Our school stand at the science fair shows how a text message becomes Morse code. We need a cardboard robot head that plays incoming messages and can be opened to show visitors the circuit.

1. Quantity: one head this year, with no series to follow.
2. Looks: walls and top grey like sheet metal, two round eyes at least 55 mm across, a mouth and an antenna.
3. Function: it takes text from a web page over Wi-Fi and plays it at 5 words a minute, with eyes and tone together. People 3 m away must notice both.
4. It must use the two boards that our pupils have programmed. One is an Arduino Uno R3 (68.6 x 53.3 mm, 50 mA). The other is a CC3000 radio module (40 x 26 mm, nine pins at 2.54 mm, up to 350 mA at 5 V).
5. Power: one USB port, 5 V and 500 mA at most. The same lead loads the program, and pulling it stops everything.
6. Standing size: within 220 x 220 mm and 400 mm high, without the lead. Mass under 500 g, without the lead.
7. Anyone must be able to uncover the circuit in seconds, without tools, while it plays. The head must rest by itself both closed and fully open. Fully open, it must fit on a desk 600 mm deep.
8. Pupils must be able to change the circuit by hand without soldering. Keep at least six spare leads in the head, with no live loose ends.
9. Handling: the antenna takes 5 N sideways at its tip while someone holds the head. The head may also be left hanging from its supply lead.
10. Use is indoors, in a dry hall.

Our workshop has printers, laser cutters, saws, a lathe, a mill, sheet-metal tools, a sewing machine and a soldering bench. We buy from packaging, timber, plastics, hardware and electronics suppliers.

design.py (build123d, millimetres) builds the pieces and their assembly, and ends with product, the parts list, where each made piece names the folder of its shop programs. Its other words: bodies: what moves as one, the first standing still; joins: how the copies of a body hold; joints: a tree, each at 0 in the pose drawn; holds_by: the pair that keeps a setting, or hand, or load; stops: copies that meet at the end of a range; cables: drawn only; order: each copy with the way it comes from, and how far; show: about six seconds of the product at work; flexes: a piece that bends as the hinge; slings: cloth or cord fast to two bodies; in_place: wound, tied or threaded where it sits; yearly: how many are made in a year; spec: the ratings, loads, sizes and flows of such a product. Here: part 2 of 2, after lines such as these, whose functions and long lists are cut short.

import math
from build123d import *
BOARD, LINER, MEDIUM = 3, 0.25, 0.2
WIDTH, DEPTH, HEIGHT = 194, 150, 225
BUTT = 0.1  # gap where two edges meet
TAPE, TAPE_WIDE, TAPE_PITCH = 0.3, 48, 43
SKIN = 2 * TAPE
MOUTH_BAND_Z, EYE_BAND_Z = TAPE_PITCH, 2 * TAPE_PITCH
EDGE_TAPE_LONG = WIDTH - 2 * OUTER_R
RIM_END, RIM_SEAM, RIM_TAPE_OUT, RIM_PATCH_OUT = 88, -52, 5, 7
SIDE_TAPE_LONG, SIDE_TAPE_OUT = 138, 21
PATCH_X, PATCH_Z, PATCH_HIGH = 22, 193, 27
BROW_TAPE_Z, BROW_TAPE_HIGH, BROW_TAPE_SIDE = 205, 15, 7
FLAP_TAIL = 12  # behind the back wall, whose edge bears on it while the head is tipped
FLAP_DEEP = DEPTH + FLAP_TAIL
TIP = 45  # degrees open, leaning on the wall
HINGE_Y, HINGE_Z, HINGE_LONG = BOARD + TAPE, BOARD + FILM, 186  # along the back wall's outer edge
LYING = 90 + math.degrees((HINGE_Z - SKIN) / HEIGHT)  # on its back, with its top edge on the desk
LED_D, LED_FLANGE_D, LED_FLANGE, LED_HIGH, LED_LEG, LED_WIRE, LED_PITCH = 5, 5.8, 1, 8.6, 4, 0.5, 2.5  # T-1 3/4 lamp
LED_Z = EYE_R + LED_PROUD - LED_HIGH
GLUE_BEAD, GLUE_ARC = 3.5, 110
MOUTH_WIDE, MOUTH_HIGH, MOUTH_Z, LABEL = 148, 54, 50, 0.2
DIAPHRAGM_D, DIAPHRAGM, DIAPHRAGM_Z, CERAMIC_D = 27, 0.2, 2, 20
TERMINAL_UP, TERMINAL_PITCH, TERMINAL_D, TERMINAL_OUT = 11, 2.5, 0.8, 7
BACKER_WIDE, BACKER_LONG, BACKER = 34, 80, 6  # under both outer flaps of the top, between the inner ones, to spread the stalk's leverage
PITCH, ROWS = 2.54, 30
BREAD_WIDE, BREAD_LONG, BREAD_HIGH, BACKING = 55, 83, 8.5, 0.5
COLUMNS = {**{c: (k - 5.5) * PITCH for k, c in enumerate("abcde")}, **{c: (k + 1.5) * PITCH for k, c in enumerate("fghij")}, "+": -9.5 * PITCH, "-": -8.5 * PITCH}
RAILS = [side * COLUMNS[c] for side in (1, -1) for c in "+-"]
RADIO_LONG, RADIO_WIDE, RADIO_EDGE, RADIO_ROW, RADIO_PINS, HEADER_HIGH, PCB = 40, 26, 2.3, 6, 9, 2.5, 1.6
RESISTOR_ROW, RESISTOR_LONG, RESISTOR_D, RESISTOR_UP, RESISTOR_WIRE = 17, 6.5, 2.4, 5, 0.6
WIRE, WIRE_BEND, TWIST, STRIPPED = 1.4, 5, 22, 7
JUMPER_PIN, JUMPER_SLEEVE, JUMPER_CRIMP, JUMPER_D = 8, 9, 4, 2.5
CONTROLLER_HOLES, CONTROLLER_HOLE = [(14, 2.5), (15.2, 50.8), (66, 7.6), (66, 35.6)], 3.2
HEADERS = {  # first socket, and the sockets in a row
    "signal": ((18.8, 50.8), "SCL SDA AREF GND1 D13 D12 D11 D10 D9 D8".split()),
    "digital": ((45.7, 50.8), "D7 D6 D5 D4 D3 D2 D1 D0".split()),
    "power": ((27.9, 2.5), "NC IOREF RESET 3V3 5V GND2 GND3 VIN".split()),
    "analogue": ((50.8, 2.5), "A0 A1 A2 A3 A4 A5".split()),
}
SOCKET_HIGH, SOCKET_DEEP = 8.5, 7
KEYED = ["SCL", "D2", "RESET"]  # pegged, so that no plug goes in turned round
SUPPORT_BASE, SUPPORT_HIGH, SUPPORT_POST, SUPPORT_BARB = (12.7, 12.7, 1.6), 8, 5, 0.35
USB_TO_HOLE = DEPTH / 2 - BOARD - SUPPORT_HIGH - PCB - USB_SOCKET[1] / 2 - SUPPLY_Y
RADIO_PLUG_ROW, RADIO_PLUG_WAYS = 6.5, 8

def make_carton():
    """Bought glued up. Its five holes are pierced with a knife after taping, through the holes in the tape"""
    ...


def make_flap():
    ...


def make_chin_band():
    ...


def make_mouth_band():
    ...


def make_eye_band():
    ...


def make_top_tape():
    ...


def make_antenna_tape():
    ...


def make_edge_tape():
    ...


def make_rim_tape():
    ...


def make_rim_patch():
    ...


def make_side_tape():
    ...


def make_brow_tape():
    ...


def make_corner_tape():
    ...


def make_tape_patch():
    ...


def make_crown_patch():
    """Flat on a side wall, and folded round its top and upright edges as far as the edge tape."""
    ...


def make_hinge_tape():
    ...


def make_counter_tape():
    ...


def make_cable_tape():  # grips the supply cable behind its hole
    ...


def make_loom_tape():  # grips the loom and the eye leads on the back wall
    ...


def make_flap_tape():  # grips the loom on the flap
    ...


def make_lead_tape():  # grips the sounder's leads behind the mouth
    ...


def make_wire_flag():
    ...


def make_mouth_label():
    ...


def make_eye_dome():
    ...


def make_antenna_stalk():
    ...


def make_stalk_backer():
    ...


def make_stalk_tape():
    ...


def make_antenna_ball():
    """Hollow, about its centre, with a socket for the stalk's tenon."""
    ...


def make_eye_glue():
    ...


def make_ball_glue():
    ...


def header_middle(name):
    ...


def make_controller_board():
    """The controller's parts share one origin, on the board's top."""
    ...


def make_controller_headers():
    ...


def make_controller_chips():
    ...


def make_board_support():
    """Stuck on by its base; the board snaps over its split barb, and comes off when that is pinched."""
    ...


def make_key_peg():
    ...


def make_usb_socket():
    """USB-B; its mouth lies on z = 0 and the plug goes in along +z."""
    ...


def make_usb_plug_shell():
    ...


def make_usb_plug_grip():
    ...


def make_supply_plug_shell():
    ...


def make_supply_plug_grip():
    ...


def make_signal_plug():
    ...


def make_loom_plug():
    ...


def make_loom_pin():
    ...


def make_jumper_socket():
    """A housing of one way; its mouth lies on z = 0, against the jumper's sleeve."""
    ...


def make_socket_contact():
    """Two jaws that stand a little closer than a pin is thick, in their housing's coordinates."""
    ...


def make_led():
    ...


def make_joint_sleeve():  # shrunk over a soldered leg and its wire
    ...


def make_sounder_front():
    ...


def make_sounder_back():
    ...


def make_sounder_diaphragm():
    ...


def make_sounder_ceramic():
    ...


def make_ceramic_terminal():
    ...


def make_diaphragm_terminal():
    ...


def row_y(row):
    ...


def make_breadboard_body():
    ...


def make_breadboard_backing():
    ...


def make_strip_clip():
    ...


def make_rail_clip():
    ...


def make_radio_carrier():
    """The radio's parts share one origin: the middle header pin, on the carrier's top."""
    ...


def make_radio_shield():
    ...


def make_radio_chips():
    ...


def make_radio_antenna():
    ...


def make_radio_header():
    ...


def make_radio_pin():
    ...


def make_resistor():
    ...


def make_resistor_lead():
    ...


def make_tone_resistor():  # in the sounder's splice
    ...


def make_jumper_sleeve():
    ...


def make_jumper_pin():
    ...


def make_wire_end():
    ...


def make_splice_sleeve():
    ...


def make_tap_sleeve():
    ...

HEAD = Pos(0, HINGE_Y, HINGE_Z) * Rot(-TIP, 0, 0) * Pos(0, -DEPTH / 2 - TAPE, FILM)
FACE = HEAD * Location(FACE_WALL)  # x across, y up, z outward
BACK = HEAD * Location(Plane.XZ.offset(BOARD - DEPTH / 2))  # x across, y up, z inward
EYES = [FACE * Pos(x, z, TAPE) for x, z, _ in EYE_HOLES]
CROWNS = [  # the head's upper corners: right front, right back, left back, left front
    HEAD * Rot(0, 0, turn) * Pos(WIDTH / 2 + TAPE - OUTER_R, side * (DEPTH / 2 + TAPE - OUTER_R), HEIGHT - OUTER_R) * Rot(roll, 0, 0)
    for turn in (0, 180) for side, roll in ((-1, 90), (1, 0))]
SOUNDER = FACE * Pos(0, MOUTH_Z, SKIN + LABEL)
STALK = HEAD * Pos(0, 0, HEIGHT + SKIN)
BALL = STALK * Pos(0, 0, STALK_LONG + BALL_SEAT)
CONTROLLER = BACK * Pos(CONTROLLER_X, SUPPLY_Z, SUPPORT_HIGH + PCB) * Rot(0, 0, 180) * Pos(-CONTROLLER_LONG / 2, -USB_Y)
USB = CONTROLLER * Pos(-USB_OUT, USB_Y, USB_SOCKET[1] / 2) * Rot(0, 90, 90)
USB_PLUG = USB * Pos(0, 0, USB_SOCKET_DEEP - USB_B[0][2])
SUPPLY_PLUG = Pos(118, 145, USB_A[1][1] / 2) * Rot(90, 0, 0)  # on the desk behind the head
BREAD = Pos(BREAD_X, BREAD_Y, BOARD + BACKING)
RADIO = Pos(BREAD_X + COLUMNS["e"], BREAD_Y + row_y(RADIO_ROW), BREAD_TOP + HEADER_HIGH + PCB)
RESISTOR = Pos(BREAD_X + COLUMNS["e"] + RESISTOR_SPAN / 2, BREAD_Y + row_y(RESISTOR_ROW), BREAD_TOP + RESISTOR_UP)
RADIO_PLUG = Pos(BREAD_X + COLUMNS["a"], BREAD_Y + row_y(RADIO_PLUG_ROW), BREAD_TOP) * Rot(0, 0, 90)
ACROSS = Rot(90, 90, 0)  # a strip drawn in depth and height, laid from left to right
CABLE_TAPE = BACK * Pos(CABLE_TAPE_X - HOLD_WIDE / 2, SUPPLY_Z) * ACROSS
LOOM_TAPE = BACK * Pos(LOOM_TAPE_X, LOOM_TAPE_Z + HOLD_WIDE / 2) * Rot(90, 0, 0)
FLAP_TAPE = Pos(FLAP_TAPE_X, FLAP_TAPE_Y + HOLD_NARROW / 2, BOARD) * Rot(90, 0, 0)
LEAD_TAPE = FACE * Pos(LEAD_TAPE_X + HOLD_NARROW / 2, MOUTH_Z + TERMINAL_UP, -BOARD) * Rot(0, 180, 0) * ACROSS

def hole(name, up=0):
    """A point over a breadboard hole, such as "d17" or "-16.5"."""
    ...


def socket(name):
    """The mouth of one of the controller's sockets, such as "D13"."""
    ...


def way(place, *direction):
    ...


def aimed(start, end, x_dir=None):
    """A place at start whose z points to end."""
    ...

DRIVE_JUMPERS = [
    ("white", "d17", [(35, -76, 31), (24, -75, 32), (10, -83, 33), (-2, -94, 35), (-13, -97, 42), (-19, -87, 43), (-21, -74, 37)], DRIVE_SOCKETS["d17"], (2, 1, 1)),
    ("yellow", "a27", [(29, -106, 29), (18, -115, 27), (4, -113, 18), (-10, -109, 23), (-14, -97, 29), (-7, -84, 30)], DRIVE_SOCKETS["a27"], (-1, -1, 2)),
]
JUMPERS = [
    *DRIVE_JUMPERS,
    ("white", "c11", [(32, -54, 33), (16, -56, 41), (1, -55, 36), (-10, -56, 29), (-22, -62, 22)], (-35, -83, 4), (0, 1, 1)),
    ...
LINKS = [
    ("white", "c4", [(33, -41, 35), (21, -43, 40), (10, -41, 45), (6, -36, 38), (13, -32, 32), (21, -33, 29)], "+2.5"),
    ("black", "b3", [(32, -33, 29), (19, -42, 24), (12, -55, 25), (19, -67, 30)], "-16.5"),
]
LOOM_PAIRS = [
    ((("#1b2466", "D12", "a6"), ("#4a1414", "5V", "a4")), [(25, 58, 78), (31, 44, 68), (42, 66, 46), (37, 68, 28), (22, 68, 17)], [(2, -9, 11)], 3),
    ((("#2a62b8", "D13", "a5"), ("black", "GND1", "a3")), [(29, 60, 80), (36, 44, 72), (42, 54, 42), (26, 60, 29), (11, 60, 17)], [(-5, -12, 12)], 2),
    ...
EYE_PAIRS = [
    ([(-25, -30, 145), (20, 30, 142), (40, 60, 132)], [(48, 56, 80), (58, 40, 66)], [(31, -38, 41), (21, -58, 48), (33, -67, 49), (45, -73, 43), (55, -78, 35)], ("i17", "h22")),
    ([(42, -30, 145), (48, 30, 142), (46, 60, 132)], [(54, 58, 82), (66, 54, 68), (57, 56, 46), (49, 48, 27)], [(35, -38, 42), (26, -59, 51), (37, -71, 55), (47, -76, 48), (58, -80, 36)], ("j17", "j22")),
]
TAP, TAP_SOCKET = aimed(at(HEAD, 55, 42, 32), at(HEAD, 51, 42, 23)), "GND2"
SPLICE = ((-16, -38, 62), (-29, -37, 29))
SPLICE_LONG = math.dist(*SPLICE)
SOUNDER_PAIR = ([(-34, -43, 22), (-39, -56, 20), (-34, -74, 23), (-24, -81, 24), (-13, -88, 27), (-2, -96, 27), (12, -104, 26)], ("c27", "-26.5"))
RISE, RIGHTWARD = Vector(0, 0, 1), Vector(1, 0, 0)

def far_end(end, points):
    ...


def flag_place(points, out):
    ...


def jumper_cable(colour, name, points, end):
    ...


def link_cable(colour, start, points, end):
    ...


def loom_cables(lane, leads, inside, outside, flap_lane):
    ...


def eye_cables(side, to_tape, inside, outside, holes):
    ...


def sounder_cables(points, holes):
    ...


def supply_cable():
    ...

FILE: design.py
PLUGGED_JUMPERS = [j[1] for j in JUMPERS] + [name for link in LINKS for name in (link[1], link[3])]
WIRE_ENDS = [name for pair in (*EYE_PAIRS, SOUNDER_PAIR) for name in pair[-1]]
RADIO_HOLES = [f"a{RADIO_PLUG_ROW + k - (RADIO_PLUG_WAYS - 1) / 2:.0f}" for k in range(RADIO_PLUG_WAYS)]
USED_SOCKETS = [lead[1] for pair in LOOM_PAIRS for lead in pair[0]] + [TAP_SOCKET]
JUMPER_ENDS = [Pos(hole(name)) for name in PLUGGED_JUMPERS] + [far_end(end, points) for _, _, points, end, _ in JUMPERS]
DRIVE_ENDS = range(len(PLUGGED_JUMPERS), len(PLUGGED_JUMPERS) + len(DRIVE_JUMPERS))
FLAGS = [flag_place(points, out) for _, _, points, _, out in JUMPERS if out]
TONE_RESISTOR = aimed(*SPLICE) * Pos(-WIRE / 2, 0, SPLICE_LONG / 3)

if __name__ == "__main__":
    top_tape, edge_tape, crown_patch = make_top_tape(), make_edge_tape(), make_crown_patch()
    eye_dome, eye_glue, led, joint_sleeve = make_eye_dome(), make_eye_glue(), make_led(), make_joint_sleeve()
    board_support, key_peg, loom_plug, loom_pin = make_board_support(), make_key_peg(), make_loom_plug(), make_loom_pin()
    jumper_socket, socket_contact = make_jumper_socket(), make_socket_contact()
    strip_clip, rail_clip, radio_pin, resistor_lead = make_strip_clip(), make_rail_clip(), make_radio_pin(), make_resistor_lead()
    jumper_sleeve, jumper_pin, wire_end, wire_flag = make_jumper_sleeve(), make_jumper_pin(), make_wire_end(), make_wire_flag()
    assembly = Compound(children=[
        Pos(0, BOARD + FLAP_TAIL - FLAP_DEEP / 2, BOARD / 2) * make_flap(),  # Flap-1
        Pos(-HINGE_LONG / 2, 0, 0) * ACROSS * make_hinge_tape(),  # Hinge tape-1
        Pos(-HINGE_LONG / 2, 0, 0) * ACROSS * make_counter_tape(),  # Counter tape-1
        HEAD * make_carton(),  # Carton-1
        HEAD * make_chin_band(),  # Chin band-1
        HEAD * Pos(0, 0, MOUTH_BAND_Z) * make_mouth_band(),  # Mouth band-1
        HEAD * Pos(0, 0, EYE_BAND_Z) * make_eye_band(),  # Eye band-1
        *[HEAD * Pos(0, side * TAPE_PITCH + TAPE_WIDE / 2, 0) * Rot(90, 0, 0) * top_tape for side in (-1, 1)],  # Top tape
        HEAD * Pos(0, TAPE_WIDE / 2, 0) * Rot(90, 0, 0) * make_antenna_tape(),  # Antenna tape-1
        *[HEAD * Rot(0, 0, turn) * Pos(-EDGE_TAPE_LONG / 2, 0, 0) * ACROSS * edge_tape for turn in (180, 0)],  # Edge tape
        *[crown * crown_patch for crown in CROWNS],  # Crown patch
        HEAD * Rot(0, 0, 180) * Pos(-RIM_END, 0, 0) * ACROSS * make_rim_tape(),  # Rim tape-1
        HEAD * Rot(0, 0, 180) * Pos(BUTT - RIM_SEAM, 0, 0) * ACROSS * make_rim_patch(),  # Rim patch-1
        HEAD * Rot(0, 0, 90) * Pos(-SIDE_TAPE_LONG / 2, 0, 0) * ACROSS * make_side_tape(),  # Side tape-1
        FACE * Pos(PATCH_X, PATCH_Z, TAPE) * make_tape_patch(),  # Tape patch-1
        HEAD * Pos(0, 0, BROW_TAPE_Z) * make_brow_tape(),  # Brow tape-1
        HEAD * make_corner_tape(),  # Corner tape-1
        FACE * Pos(0, MOUTH_Z, SKIN) * make_mouth_label(),  # Mouth label-1
        SOUNDER * make_sounder_front(),  # Sounder front-1
        SOUNDER * make_sounder_back(),  # Sounder back-1
        SOUNDER * Pos(0, 0, DIAPHRAGM_Z) * make_sounder_diaphragm(),  # Sounder diaphragm-1
        SOUNDER * Pos(0, 0, DIAPHRAGM_Z) * make_sounder_ceramic(),  # Sounder ceramic-1
        SOUNDER * Pos(-TERMINAL_PITCH / 2, TERMINAL_UP, 0) * make_ceramic_terminal(),  # Ceramic terminal-1
        SOUNDER * Pos(TERMINAL_PITCH / 2, TERMINAL_UP, 0) * make_diaphragm_terminal(),  # Diaphragm terminal-1
        *[eye * eye_dome for eye in EYES],  # Eye dome
        *[eye * Rot(0, 0, -90 - GLUE_ARC / 2) * eye_glue for eye in EYES],  # Eye glue
        *[eye * Pos(0, 0, LED_Z) * led for eye in EYES],  # LED
        *[eye * Pos(side * LED_PITCH / 2, 0, LED_Z) * joint_sleeve for eye in EYES for side in (-1, 1)],  # Joint sleeve
        HEAD * Pos(0, 0, HEIGHT - BOARD - BACKER) * make_stalk_backer(),  # Stalk backer-1
        STALK * make_antenna_stalk(),  # Antenna stalk-1
        STALK * make_stalk_tape(),  # Stalk tape-1
        BALL * make_antenna_ball(),  # Antenna ball-1
        BALL * make_ball_glue(),  # Ball glue-1
        CONTROLLER * make_controller_board(),  # Controller board-1
        CONTROLLER * make_controller_headers(),  # Controller headers-1
        CONTROLLER * make_controller_chips(),  # Controller chips-1
        USB * make_usb_socket(),  # USB socket-1
        *[CONTROLLER * Pos(x, y, -PCB - SUPPORT_HIGH) * board_support for x, y in CONTROLLER_HOLES],  # Board support
        *[socket(name) * key_peg for name in KEYED],  # Key peg
        CONTROLLER * Pos(*header_middle("signal"), SOCKET_HIGH) * make_signal_plug(),  # Signal plug-1
        *[CONTROLLER * Pos(*header_middle(name), SOCKET_HIGH) * loom_plug for name in ("digital", "power")],  # Loom plug
        RADIO_PLUG * loom_plug,  # Loom plug-3
        *[socket(name) * loom_pin for name in USED_SOCKETS],  # Loom pin
        *[Pos(hole(name)) * loom_pin for name in RADIO_HOLES],  # Loom pin
        *[JUMPER_ENDS[k] * jumper_socket for k in DRIVE_ENDS],  # Jumper socket
        *[JUMPER_ENDS[k] * socket_contact for k in DRIVE_ENDS],  # Socket contact
        USB_PLUG * make_usb_plug_shell(),  # USB plug shell-1
        USB_PLUG * make_usb_plug_grip(),  # USB plug grip-1
        CABLE_TAPE * make_cable_tape(),  # Cable tape-1
        LOOM_TAPE * make_loom_tape(),  # Loom tape-1
        FLAP_TAPE * make_flap_tape(),  # Flap tape-1
        LEAD_TAPE * make_lead_tape(),  # Lead tape-1
        SUPPLY_PLUG * make_supply_plug_shell(),  # Supply plug shell-1
        SUPPLY_PLUG * make_supply_plug_grip(),  # Supply plug grip-1
        BREAD * make_breadboard_body(),  # Breadboard body-1
        BREAD * Pos(0, 0, -BACKING) * make_breadboard_backing(),  # Breadboard backing-1
        *[BREAD * Pos(COLUMNS[c], row_y(row), 0) * strip_clip for c in "ch" for row in range(1, ROWS + 1)],  # Strip clip
        *[BREAD * Pos(x, 0, 0) * Rot(0, 0, 90) * rail_clip for x in RAILS],  # Rail clip
        RADIO * make_radio_carrier(),  # Radio carrier-1
        RADIO * make_radio_shield(),  # Radio shield-1
        RADIO * make_radio_chips(),  # Radio chips-1
        RADIO * make_radio_antenna(),  # Radio antenna-1
        RADIO * make_radio_header(),  # Radio header-1
        *[RADIO * Pos(0, (RADIO_PINS // 2 - k) * PITCH, 0) * radio_pin for k in range(RADIO_PINS)],  # Radio pin
        RESISTOR * make_resistor(),  # Resistor-1
        *[RESISTOR * Rot(0, 0, turn) * resistor_lead for turn in (180, 0)],  # Resistor lead
        *[place * jumper_sleeve for place in JUMPER_ENDS],  # Jumper sleeve
        *[place * jumper_pin for place in JUMPER_ENDS],  # Jumper pin
        *[Pos(hole(name)) * wire_end for name in WIRE_ENDS],  # Wire end
        *[place * wire_flag for place in FLAGS],  # Wire flag
        aimed(*SPLICE) * make_splice_sleeve(),  # Splice sleeve-1
        TONE_RESISTOR * make_tone_resistor(),  # Tone resistor-1
        TAP * make_tap_sleeve(),  # Tap sleeve-1
    ])


def copies(name, count, first=1):
    return [f"{name}-{k}" for k in range(first, count + 1)]


def made(material, finish, *names, **more):
    return {name: {"folder": name.lower().replace(" ", "_"), "material": material, "finish": finish, **more} for name in names}


def unit(bought, parts, **more):
    return {name: {"bought": bought, "material": material, "finish": finish, "grams": grams, **more} for name, (material, finish, grams) in parts.items()}


def clip_under(name):
    if name[0] in "+-":
        return f"Rail clip-{1 + '+-'.index(name[0])}"
    return f"Strip clip-{int(name[1:]) + ROWS * (name[0] > 'e')}"


def jumper_end(k):
    return [f"Jumper sleeve-{k + 1}", f"Jumper pin-{k + 1}"]


def plug_with_pins(plug, header):
    return [plug, *[f"Loom pin-{k + 1}" for k, name in enumerate(USED_SOCKETS) if name in HEADERS[header][1]]]


def glued(piece, *others):
    return [[piece, other, "glue"] for other in others]


def put(names, place, direction, travel=30):
    return {"put": names, "from": list(way(place, *direction)), "travel": travel}


KRAFT, GREY = "#b9853f card", "#aaa873 plastic"
DESK = Location()
CONTROLLER_PARTS = ["Controller board-1", "Controller headers-1", "Controller chips-1", "USB socket-1"]
CONTROLLER_PLUGS = [plug_with_pins("Signal plug-1", "signal"), plug_with_pins("Loom plug-1", "digital"), plug_with_pins("Loom plug-2", "power")]
RADIO_PLUG_PINS = copies("Loom pin", len(USED_SOCKETS) + RADIO_PLUG_WAYS, len(USED_SOCKETS) + 1)
INTO_HEAD = [list(way(BACK, 0, 0, 40)), list(way(BACK, 0, -HEIGHT, 0))]
UNDER_HEAD = [[0, 0, 25], [0, -150, 0]]
SOUNDER_PARTS = ["Sounder front-1", "Sounder back-1", "Sounder diaphragm-1", "Sounder ceramic-1", "Ceramic terminal-1", "Diaphragm terminal-1"]
BREAD_PARTS = ["Breadboard body-1", "Breadboard backing-1", *copies("Strip clip", 2 * ROWS), *copies("Rail clip", len(RAILS))]
RADIO_PARTS = ["Radio carrier-1", "Radio shield-1", "Radio chips-1", "Radio antenna-1", "Radio header-1", *copies("Radio pin", RADIO_PINS)]
BREADBOARD = "solderless breadboard, half size, 400 points, spring clips for 1 A"
CRIMP_SOCKET = "crimp socket 2.54, one way, for 24 AWG stranded wire, 3 A"
DOT = 0.24  # seconds

product = {
    "name": "Cardboard robot head",
    "yearly": 1,
    "pieces": {
        **unit("corrugated carton, half-slotted (FEFCO 0200), B flute, 188 x 144 x 219 inside", {"Carton": ("card", KRAFT, 115)}),
        **unit("corrugated layer pad, B flute, 192 x 162", {"Flap": ("card", KRAFT, 17)}),
        # Duct tape is cloth under a grey film
        **made("fabric", GREY, "Chin band", "Mouth band", "Eye band", "Top tape", "Antenna tape", "Edge tape", "Rim tape", "Rim patch", "Side tape"),
        **made("fabric", GREY, "Tape patch", "Crown patch", "Brow tape", "Corner tape", "Stalk tape", "Cable tape", "Loom tape", "Lead tape", "Counter tape"),
        **made("PET", "clear", "Hinge tape", "Flap tape", flexible=True),
        **made("card", "white card", "Mouth label"),
        **made("card", "#eadfae card", "Wire flag"),
        **made("resin", "white plastic", "Eye dome"),
        **made("resin", "#e8200c paint", "Antenna ball"),
        **made("pine", "pine", "Antenna stalk"),
        **made("plywood", "plywood", "Stalk backer"),
        "LED": {"bought": "LED 5", "finish": "#fff2b0 plastic"},
        **unit("hot-melt glue, EVA resin, clear", {"Eye glue": ("resin", "clear", 0.3)}),
        **unit("hot-melt glue, EVA resin, white", {"Ball glue": ("resin", "#f4e4d0 plastic", 0.2)}),
        **unit("heat-shrink tube 1.5 mm, 3:1", {"Joint sleeve": ("polyolefin", "black plastic", 0.02)}),
        **unit("heat-shrink tube 9 mm, 3:1", {"Splice sleeve": ("polyolefin", "black plastic", 0.6)}),
        **unit("heat-shrink tube 6 mm, 3:1, red", {"Tap sleeve": ("polyolefin", "red plastic", 0.06)}),
        **unit("piezo sounder 31 x 6, passive, 5 V 3 mA, 2 kHz", {
            "Sounder front": ("ABS", "black plastic", 1.8), "Sounder back": ("ABS", "black plastic", 0.7),
            "Sounder diaphragm": ("brass C260", "brass", 1), "Sounder ceramic": ("PZT ceramic", "white plastic", 0.5),
            "Ceramic terminal": ("phosphor bronze", "tin", 0.05), "Diaphragm terminal": ("phosphor bronze", "tin", 0.04)}),
        **unit(BREADBOARD, {"Breadboard body": ("ABS", "#f4f2e6 plastic", 26), "Breadboard backing": ("foam", "white plastic", 0.6)}),
        **unit(BREADBOARD, {"Strip clip": ("phosphor bronze", "tin", 0.17), "Rail clip": ("phosphor bronze", "tin", 1)}, flexible=True),
        **unit("CC3000 Wi-Fi breakout module, 5 V 350 mA, SPI", {
            "Radio carrier": ("FR4", "#101c33 plastic", 2.9), "Radio shield": ("nickel silver", "blackened steel", 0.9),
            "Radio chips": ("epoxy", "black plastic", 0.15), "Radio antenna": ("ceramic", "white plastic", 0.04),
            "Radio header": ("PBT-GF30", "black plastic", 0.18), "Radio pin": ("brass C260", "tin", 0.04)}),
        **unit("resistor 150 ohm 0.25 W, axial", {"Resistor": ("ceramic", "#c8a872 paint", 0.1), "Resistor lead": ("copper", "tin", 0.04)}),
        **unit("resistor 220 ohm 0.125 W, axial", {"Tone resistor": ("ceramic", "#c8a872 paint", 0.03)}),
        **unit("jumper wire 24 AWG, moulded pin plug", {"Jumper sleeve": ("PVC", "black plastic", 0.06), "Jumper pin": ("brass C260", "tin", 0.03)}),
        **unit("pin terminal 0.64, crimped on 24 AWG stranded wire", {"Wire end": ("copper", "tin", 0.02)}),
        **unit("crimp plug 2.54, pins for 24 AWG stranded wire, 3 A", {
            "Signal plug": ("PBT-GF30", "black plastic", 0.8), "Loom plug": ("PBT-GF30", "black plastic", 0.65), "Loom pin": ("brass C260", "tin", 0.08)}),
        **unit(CRIMP_SOCKET, {"Jumper socket": ("PBT-GF30", "black plastic", 0.09)}),
        **unit(CRIMP_SOCKET, {"Socket contact": ("phosphor bronze", "tin", 0.07)}, flexible=True),
        **unit("polarising peg for 2.54 sockets", {"Key peg": ("PA6", "white plastic", 0.005)}),
        **unit("Arduino Uno R3 controller module, 5 V 50 mA, with bootloader, USB bridge and 500 mA resettable fuse", {
            "Controller board": ("FR4", "#0b6f7c plastic", 12), "Controller headers": ("PBT-GF30", "black plastic", 3),
            "Controller chips": ("epoxy", "black plastic", 7), "USB socket": ("brass C260", "nickel", 3)}),
        **unit("circuit board support, snap-in, self-adhesive, for 3.2 holes", {"Board support": ("PA6", "white plastic", 0.45)}),
        **unit("USB plug, USB-B, moulded on a 4 mm cable, 2 A", {"USB plug shell": ("stainless steel 304", "nickel", 1.8), "USB plug grip": ("PVC", "white plastic", 4)}),
        **unit("USB plug, USB-A, moulded on a 4 mm cable, 5 V 2 A", {"Supply plug shell": ("stainless steel 304", "nickel", 1.3), "Supply plug grip": ("PVC", "white plastic", 4.5)}),
    },
    # Sleeves hang on their leads and the supply plug lies loose; each is counted with the nearer body
    "bodies": {
        "base": ["Flap-1", "Hinge tape-1", "Counter tape-1"],
        "head": [
            "Carton-1", "Chin band-1", "Mouth band-1", "Eye band-1", *copies("Top tape", 2), "Antenna tape-1",
            *copies("Edge tape", 2), *copies("Crown patch", 4), "Rim tape-1", "Rim patch-1", "Side tape-1", "Tape patch-1", "Brow tape-1", "Corner tape-1", "Mouth label-1", *SOUNDER_PARTS,
            *copies("Eye dome", 2), *copies("Eye glue", 2), *copies("LED", 2), *copies("Joint sleeve", 4), "Stalk backer-1", "Antenna stalk-1", "Stalk tape-1", "Antenna ball-1", "Ball glue-1",
            *CONTROLLER_PARTS, *copies("Board support", 4), *copies("Key peg", len(KEYED)), *[name for plug in CONTROLLER_PLUGS for name in plug],
            "USB plug shell-1", "USB plug grip-1", "Cable tape-1", "Loom tape-1", "Lead tape-1", "Tap sleeve-1",
        ],
    },
    "joins": [
        *glued("Flap-1", "Breadboard backing-1"),
        *glued("Flap tape-1", "Flap-1", *copies("Jumper socket", len(DRIVE_JUMPERS))),
        *glued("Hinge tape-1", "Flap-1", "Carton-1"),
        *glued("Counter tape-1", "Flap-1", "Chin band-1"),
        *glued("Carton-1", *copies("Board support", 4), "Cable tape-1", "Loom tape-1", "Lead tape-1", "Rim tape-1", "Rim patch-1"),
        *glued("Carton-1", "Chin band-1", "Eye band-1", *copies("Top tape", 2), "Antenna stalk-1"),
        *glued("Chin band-1", "Mouth band-1", "Rim tape-1", "Rim patch-1", "Corner tape-1"),
        *glued("Side tape-1", "Corner tape-1", "Carton-1"),
        *glued("Eye band-1", "Mouth band-1", "Tape patch-1", "Brow tape-1", *copies("Top tape", 2)),
        *glued("Top tape-1", "Antenna tape-1", "Edge tape-1", "Crown patch-1", "Crown patch-4"),
        *glued("Top tape-2", "Antenna tape-1", "Edge tape-2", "Crown patch-2", "Crown patch-3"),
        *glued("Mouth label-1", "Mouth band-1", "Sounder back-1"),
        *[join for k in (1, 2) for join in glued(f"Eye dome-{k}", "Eye band-1", f"LED-{k}", f"Eye glue-{k}")],
        *glued("Antenna stalk-1", "Antenna tape-1", "Stalk tape-1", "Antenna ball-1"),
        *glued("Stalk backer-1", "Carton-1", "Antenna stalk-1"),
        *glued("Ball glue-1", "Antenna ball-1", "Stalk tape-1"),
        *[["Controller board-1", name, "snap"] for name in copies("Board support", 4)],
        *[[f"Joint sleeve-{k + 1}", f"LED-{k // 2 + 1}", "press"] for k in range(4)],  # shrunk on by heat
        *[[name, "Controller headers-1", "press"] for name in copies("Key peg", len(KEYED))],
        # Plugs are held by their sockets' springs, and pull out by hand
        *[[name, "Controller headers-1", "press"] for name in copies("Loom pin", len(USED_SOCKETS))],
        ["USB plug shell-1", "USB socket-1", "press"],
        *[[f"Jumper pin-{k + 1}", f"Socket contact-{n}", "clamp"] for n, k in enumerate(DRIVE_ENDS, 1)],
        *[[pin, clip_under(name), "clamp"] for pin, name in zip(RADIO_PLUG_PINS, RADIO_HOLES)],
        *[[f"Radio pin-{k + 1}", clip_under(f"e{RADIO_ROW - RADIO_PINS // 2 + k}"), "clamp"] for k in range(RADIO_PINS)],
        *[[f"Resistor lead-{k + 1}", clip_under(f"{c}{RESISTOR_ROW}"), "clamp"] for k, c in enumerate("eh")],
        *[[f"Jumper pin-{k + 1}", clip_under(name), "clamp"] for k, name in enumerate(PLUGGED_JUMPERS)],
        *[[*jumper_end(k), "press"] for k in range(len(JUMPER_ENDS))],  # bought with the sleeve moulded on
        *[[f"Wire end-{k + 1}", clip_under(name), "clamp"] for k, name in enumerate(WIRE_ENDS)],
    ],
    # The head has no drive and no stay, and is tipped by hand. It rests shut or on its back, and passes centre at about 26 degrees open.
    "joints": [{"name": "tip", "type": "hinge", "on": "base", "moves": "head", "at": [0, HINGE_Y, HINGE_Z], "axis": [-1, 0, 0], "range": [-TIP, LYING - TIP], "flexes": "Hinge tape-1", "holds_by": "hand"}],
    "slings": [["Counter tape-1", "base", "head"]],
    # Shut, the head stands on the flap; on its back it lies on the flap's tail and the desk.
    "stops": [{"joint": "tip", "at": -TIP, "between": ["Rim tape-1", "Flap-1"]}, {"joint": "tip", "at": LYING - TIP, "between": ["Chin band-1", "Flap-1"]}],
    # Supply: 5 V, 500 mA from a USB port, by the white cable to the controller's socket and resettable fuse. Pulling a plug stops it.
    # The same cable loads the firmware and the network settings, with the head shut.
    # 5 V rail, 420 mA at most: the controller (50 mA), the eyes, and by the loom to rows 4 and 3 the radio (350 mA); two links carry it on to the left rails.
    # 3.3 V rail: the radio's own regulator, for the radio alone.
    # Radio: CLK D13, MISO D12, MOSI D11, CS D10, VBEN D5 and IRQ D3, by the four dark pairs and one plug in rows 3 to 10.
    # Eyes: D8 (17 mA), black lead, white jumper, row 17, 150 ohms, a green pair to each yellow LED (2 V, 8.5 mA), row 22, ground lead from the red sleeve.
    # Sounder: D9 (20 mA at an edge), yellow lead, yellow jumper, row 27, yellow and black pair, 220 ohms in the splice, the terminals (3 mA), ground rail.
    # No loose pin is live. All leads are 24 AWG stranded, and each has at least 30 of slack left over the hinge when the head lies on its back.
    "cables": [
        *[jumper_cable(*jumper[:4]) for jumper in JUMPERS],
        *[link_cable(*link) for link in LINKS],
        *[wire for k, pair in enumerate(LOOM_PAIRS) for wire in loom_cables(k, *pair)],
        *[wire for side, pair in enumerate(EYE_PAIRS) for wire in eye_cables(side, *pair)],
        *sounder_cables(*SOUNDER_PAIR),
        supply_cable(),
    ],
    "order": [
        {"put": ["Flap-1"]},
        put(BREAD_PARTS, DESK, RISE),
        put(RADIO_PARTS, DESK, RISE),
        put(["Resistor-1", *copies("Resistor lead", 2)], DESK, RISE),
        {"group": "head", "steps": [
            {"put": ["Carton-1"]},
            {"put": ["Chin band-1", "Eye band-1"], "in_place": "wound"},
            {"put": ["Mouth band-1"], "in_place": "wound"},
            put(["Tape patch-1"], FACE, RISE),
            put(["Brow tape-1"], HEAD, (1, -1, 0)),
            put(["Corner tape-1"], HEAD, (-1, -1, 0)),
            put(copies("Top tape", 2), HEAD, RISE),
            put(["Antenna tape-1"], HEAD, RISE),
            put(["Edge tape-1"], HEAD, (0, -1, 1)),
            put(["Edge tape-2"], HEAD, (0, 1, 1)),
            *[put([f"Crown patch-{k}"], HEAD, out) for k, out in enumerate(((1, -1, 1), (1, 1, 1), (-1, 1, 1), (-1, -1, 1)), 1)],
            put(["Rim tape-1"], HEAD, -RISE, 50),
            put(["Rim patch-1"], HEAD, -RISE, 50),
            put(["Side tape-1"], HEAD, (-1, 0, -1)),
            put(["Mouth label-1"], FACE, RISE),
            put(SOUNDER_PARTS, FACE, RISE),
            *[step for k in (1, 2) for step in (
                {"group": f"eye {k}", "steps": [{"put": [f"Eye dome-{k}"]}, put([f"LED-{k}"], FACE, -RISE, 40), put(copies("Joint sleeve", 2 * k, 2 * k - 1), FACE, -RISE)]},
                put([f"@eye {k}"], FACE, RISE))],
            {"put": copies("Eye glue", 2), "in_place": "poured"},
            put(["Stalk backer-1"], HEAD, -RISE, HEIGHT + 10),
            put(["Antenna stalk-1"], HEAD, RISE),
            {"put": ["Stalk tape-1"], "in_place": "wound"},
            put(["Antenna ball-1"], HEAD, RISE),
            {"put": ["Ball glue-1"], "in_place": "poured"},
            {"group": "controller", "steps": [
                {"put": CONTROLLER_PARTS},
                put(copies("Board support", 4), BACK, -RISE),
                put(copies("Key peg", len(KEYED)), BACK, RISE),
                *[put(plug, BACK, RISE) for plug in CONTROLLER_PLUGS]]},
            {"put": ["@controller"], "path": INTO_HEAD},
            {"put": ["USB plug shell-1", "USB plug grip-1"], "path": [[15, 0, 0], list(way(BACK, 0, 0, USB_TO_HOLE)), [WIDTH / 2 + 20, 0, 0]]},  # in through the wall
            {"put": ["Cable tape-1", "Loom tape-1"], "path": INTO_HEAD},
            {"put": ["Lead tape-1"], "path": [list(way(FACE, 0, 0, -30)), list(way(FACE, 0, -HEIGHT, 0))]},
            put(["Tap sleeve-1"], HEAD, -RISE, 80)]},
        put(["@head"], HEAD, RISE, 100),
        {"put": ["Counter tape-1"], "path": [[0, 20, 8], [0, 0, 0.1], [-200, 0, 0]]},
        # From here on the head lies on its back, where it rests by itself and leaves the flap open from above
        {"put": ["Hinge tape-1"], "path": [[0, -10, 5], [-200, 0, 0]]},
        {"put": ["Loom plug-3", *RADIO_PLUG_PINS], "path": UNDER_HEAD},
        *[{"put": [f"Jumper socket-{n}", f"Socket contact-{n}"], "path": UNDER_HEAD} for n, _ in enumerate(DRIVE_ENDS, 1)],
        {"put": ["Flap tape-1"], "path": UNDER_HEAD},
        *[{"put": [name], "path": UNDER_HEAD} for name in copies("Wire end", len(WIRE_ENDS))],
        *[{"put": jumper_end(k), "path": UNDER_HEAD} for k in range(len(JUMPER_ENDS)) if k not in DRIVE_ENDS],
        *[put(jumper_end(k), JUMPER_ENDS[k], RISE, 2 * JUMPER_PIN) for k in DRIVE_ENDS],
        put(["Tone resistor-1"], DESK, RISE),
        put(["Splice sleeve-1"], aimed(*SPLICE), -RISE, 40),  # slid down its leads and shrunk
        {"put": copies("Wire flag", len(FLAGS)), "in_place": "wound"},
        put(["Supply plug shell-1", "Supply plug grip-1"], DESK, (1, 0, 0)),
    ],
    "show": [
        {"move": {"tip": -TIP}, "seconds": 1.5},
        *[step for dots in (1, 3, 1) for step in ({"light": True, "seconds": dots * DOT}, {"light": False, "seconds": DOT})],
        {"light": False, "seconds": 2 * DOT},
        {"move": {"tip": 0}, "seconds": 1.5},
    ],
    "spec": {"grams": 315, "volts": 5, "watts": 2},
}
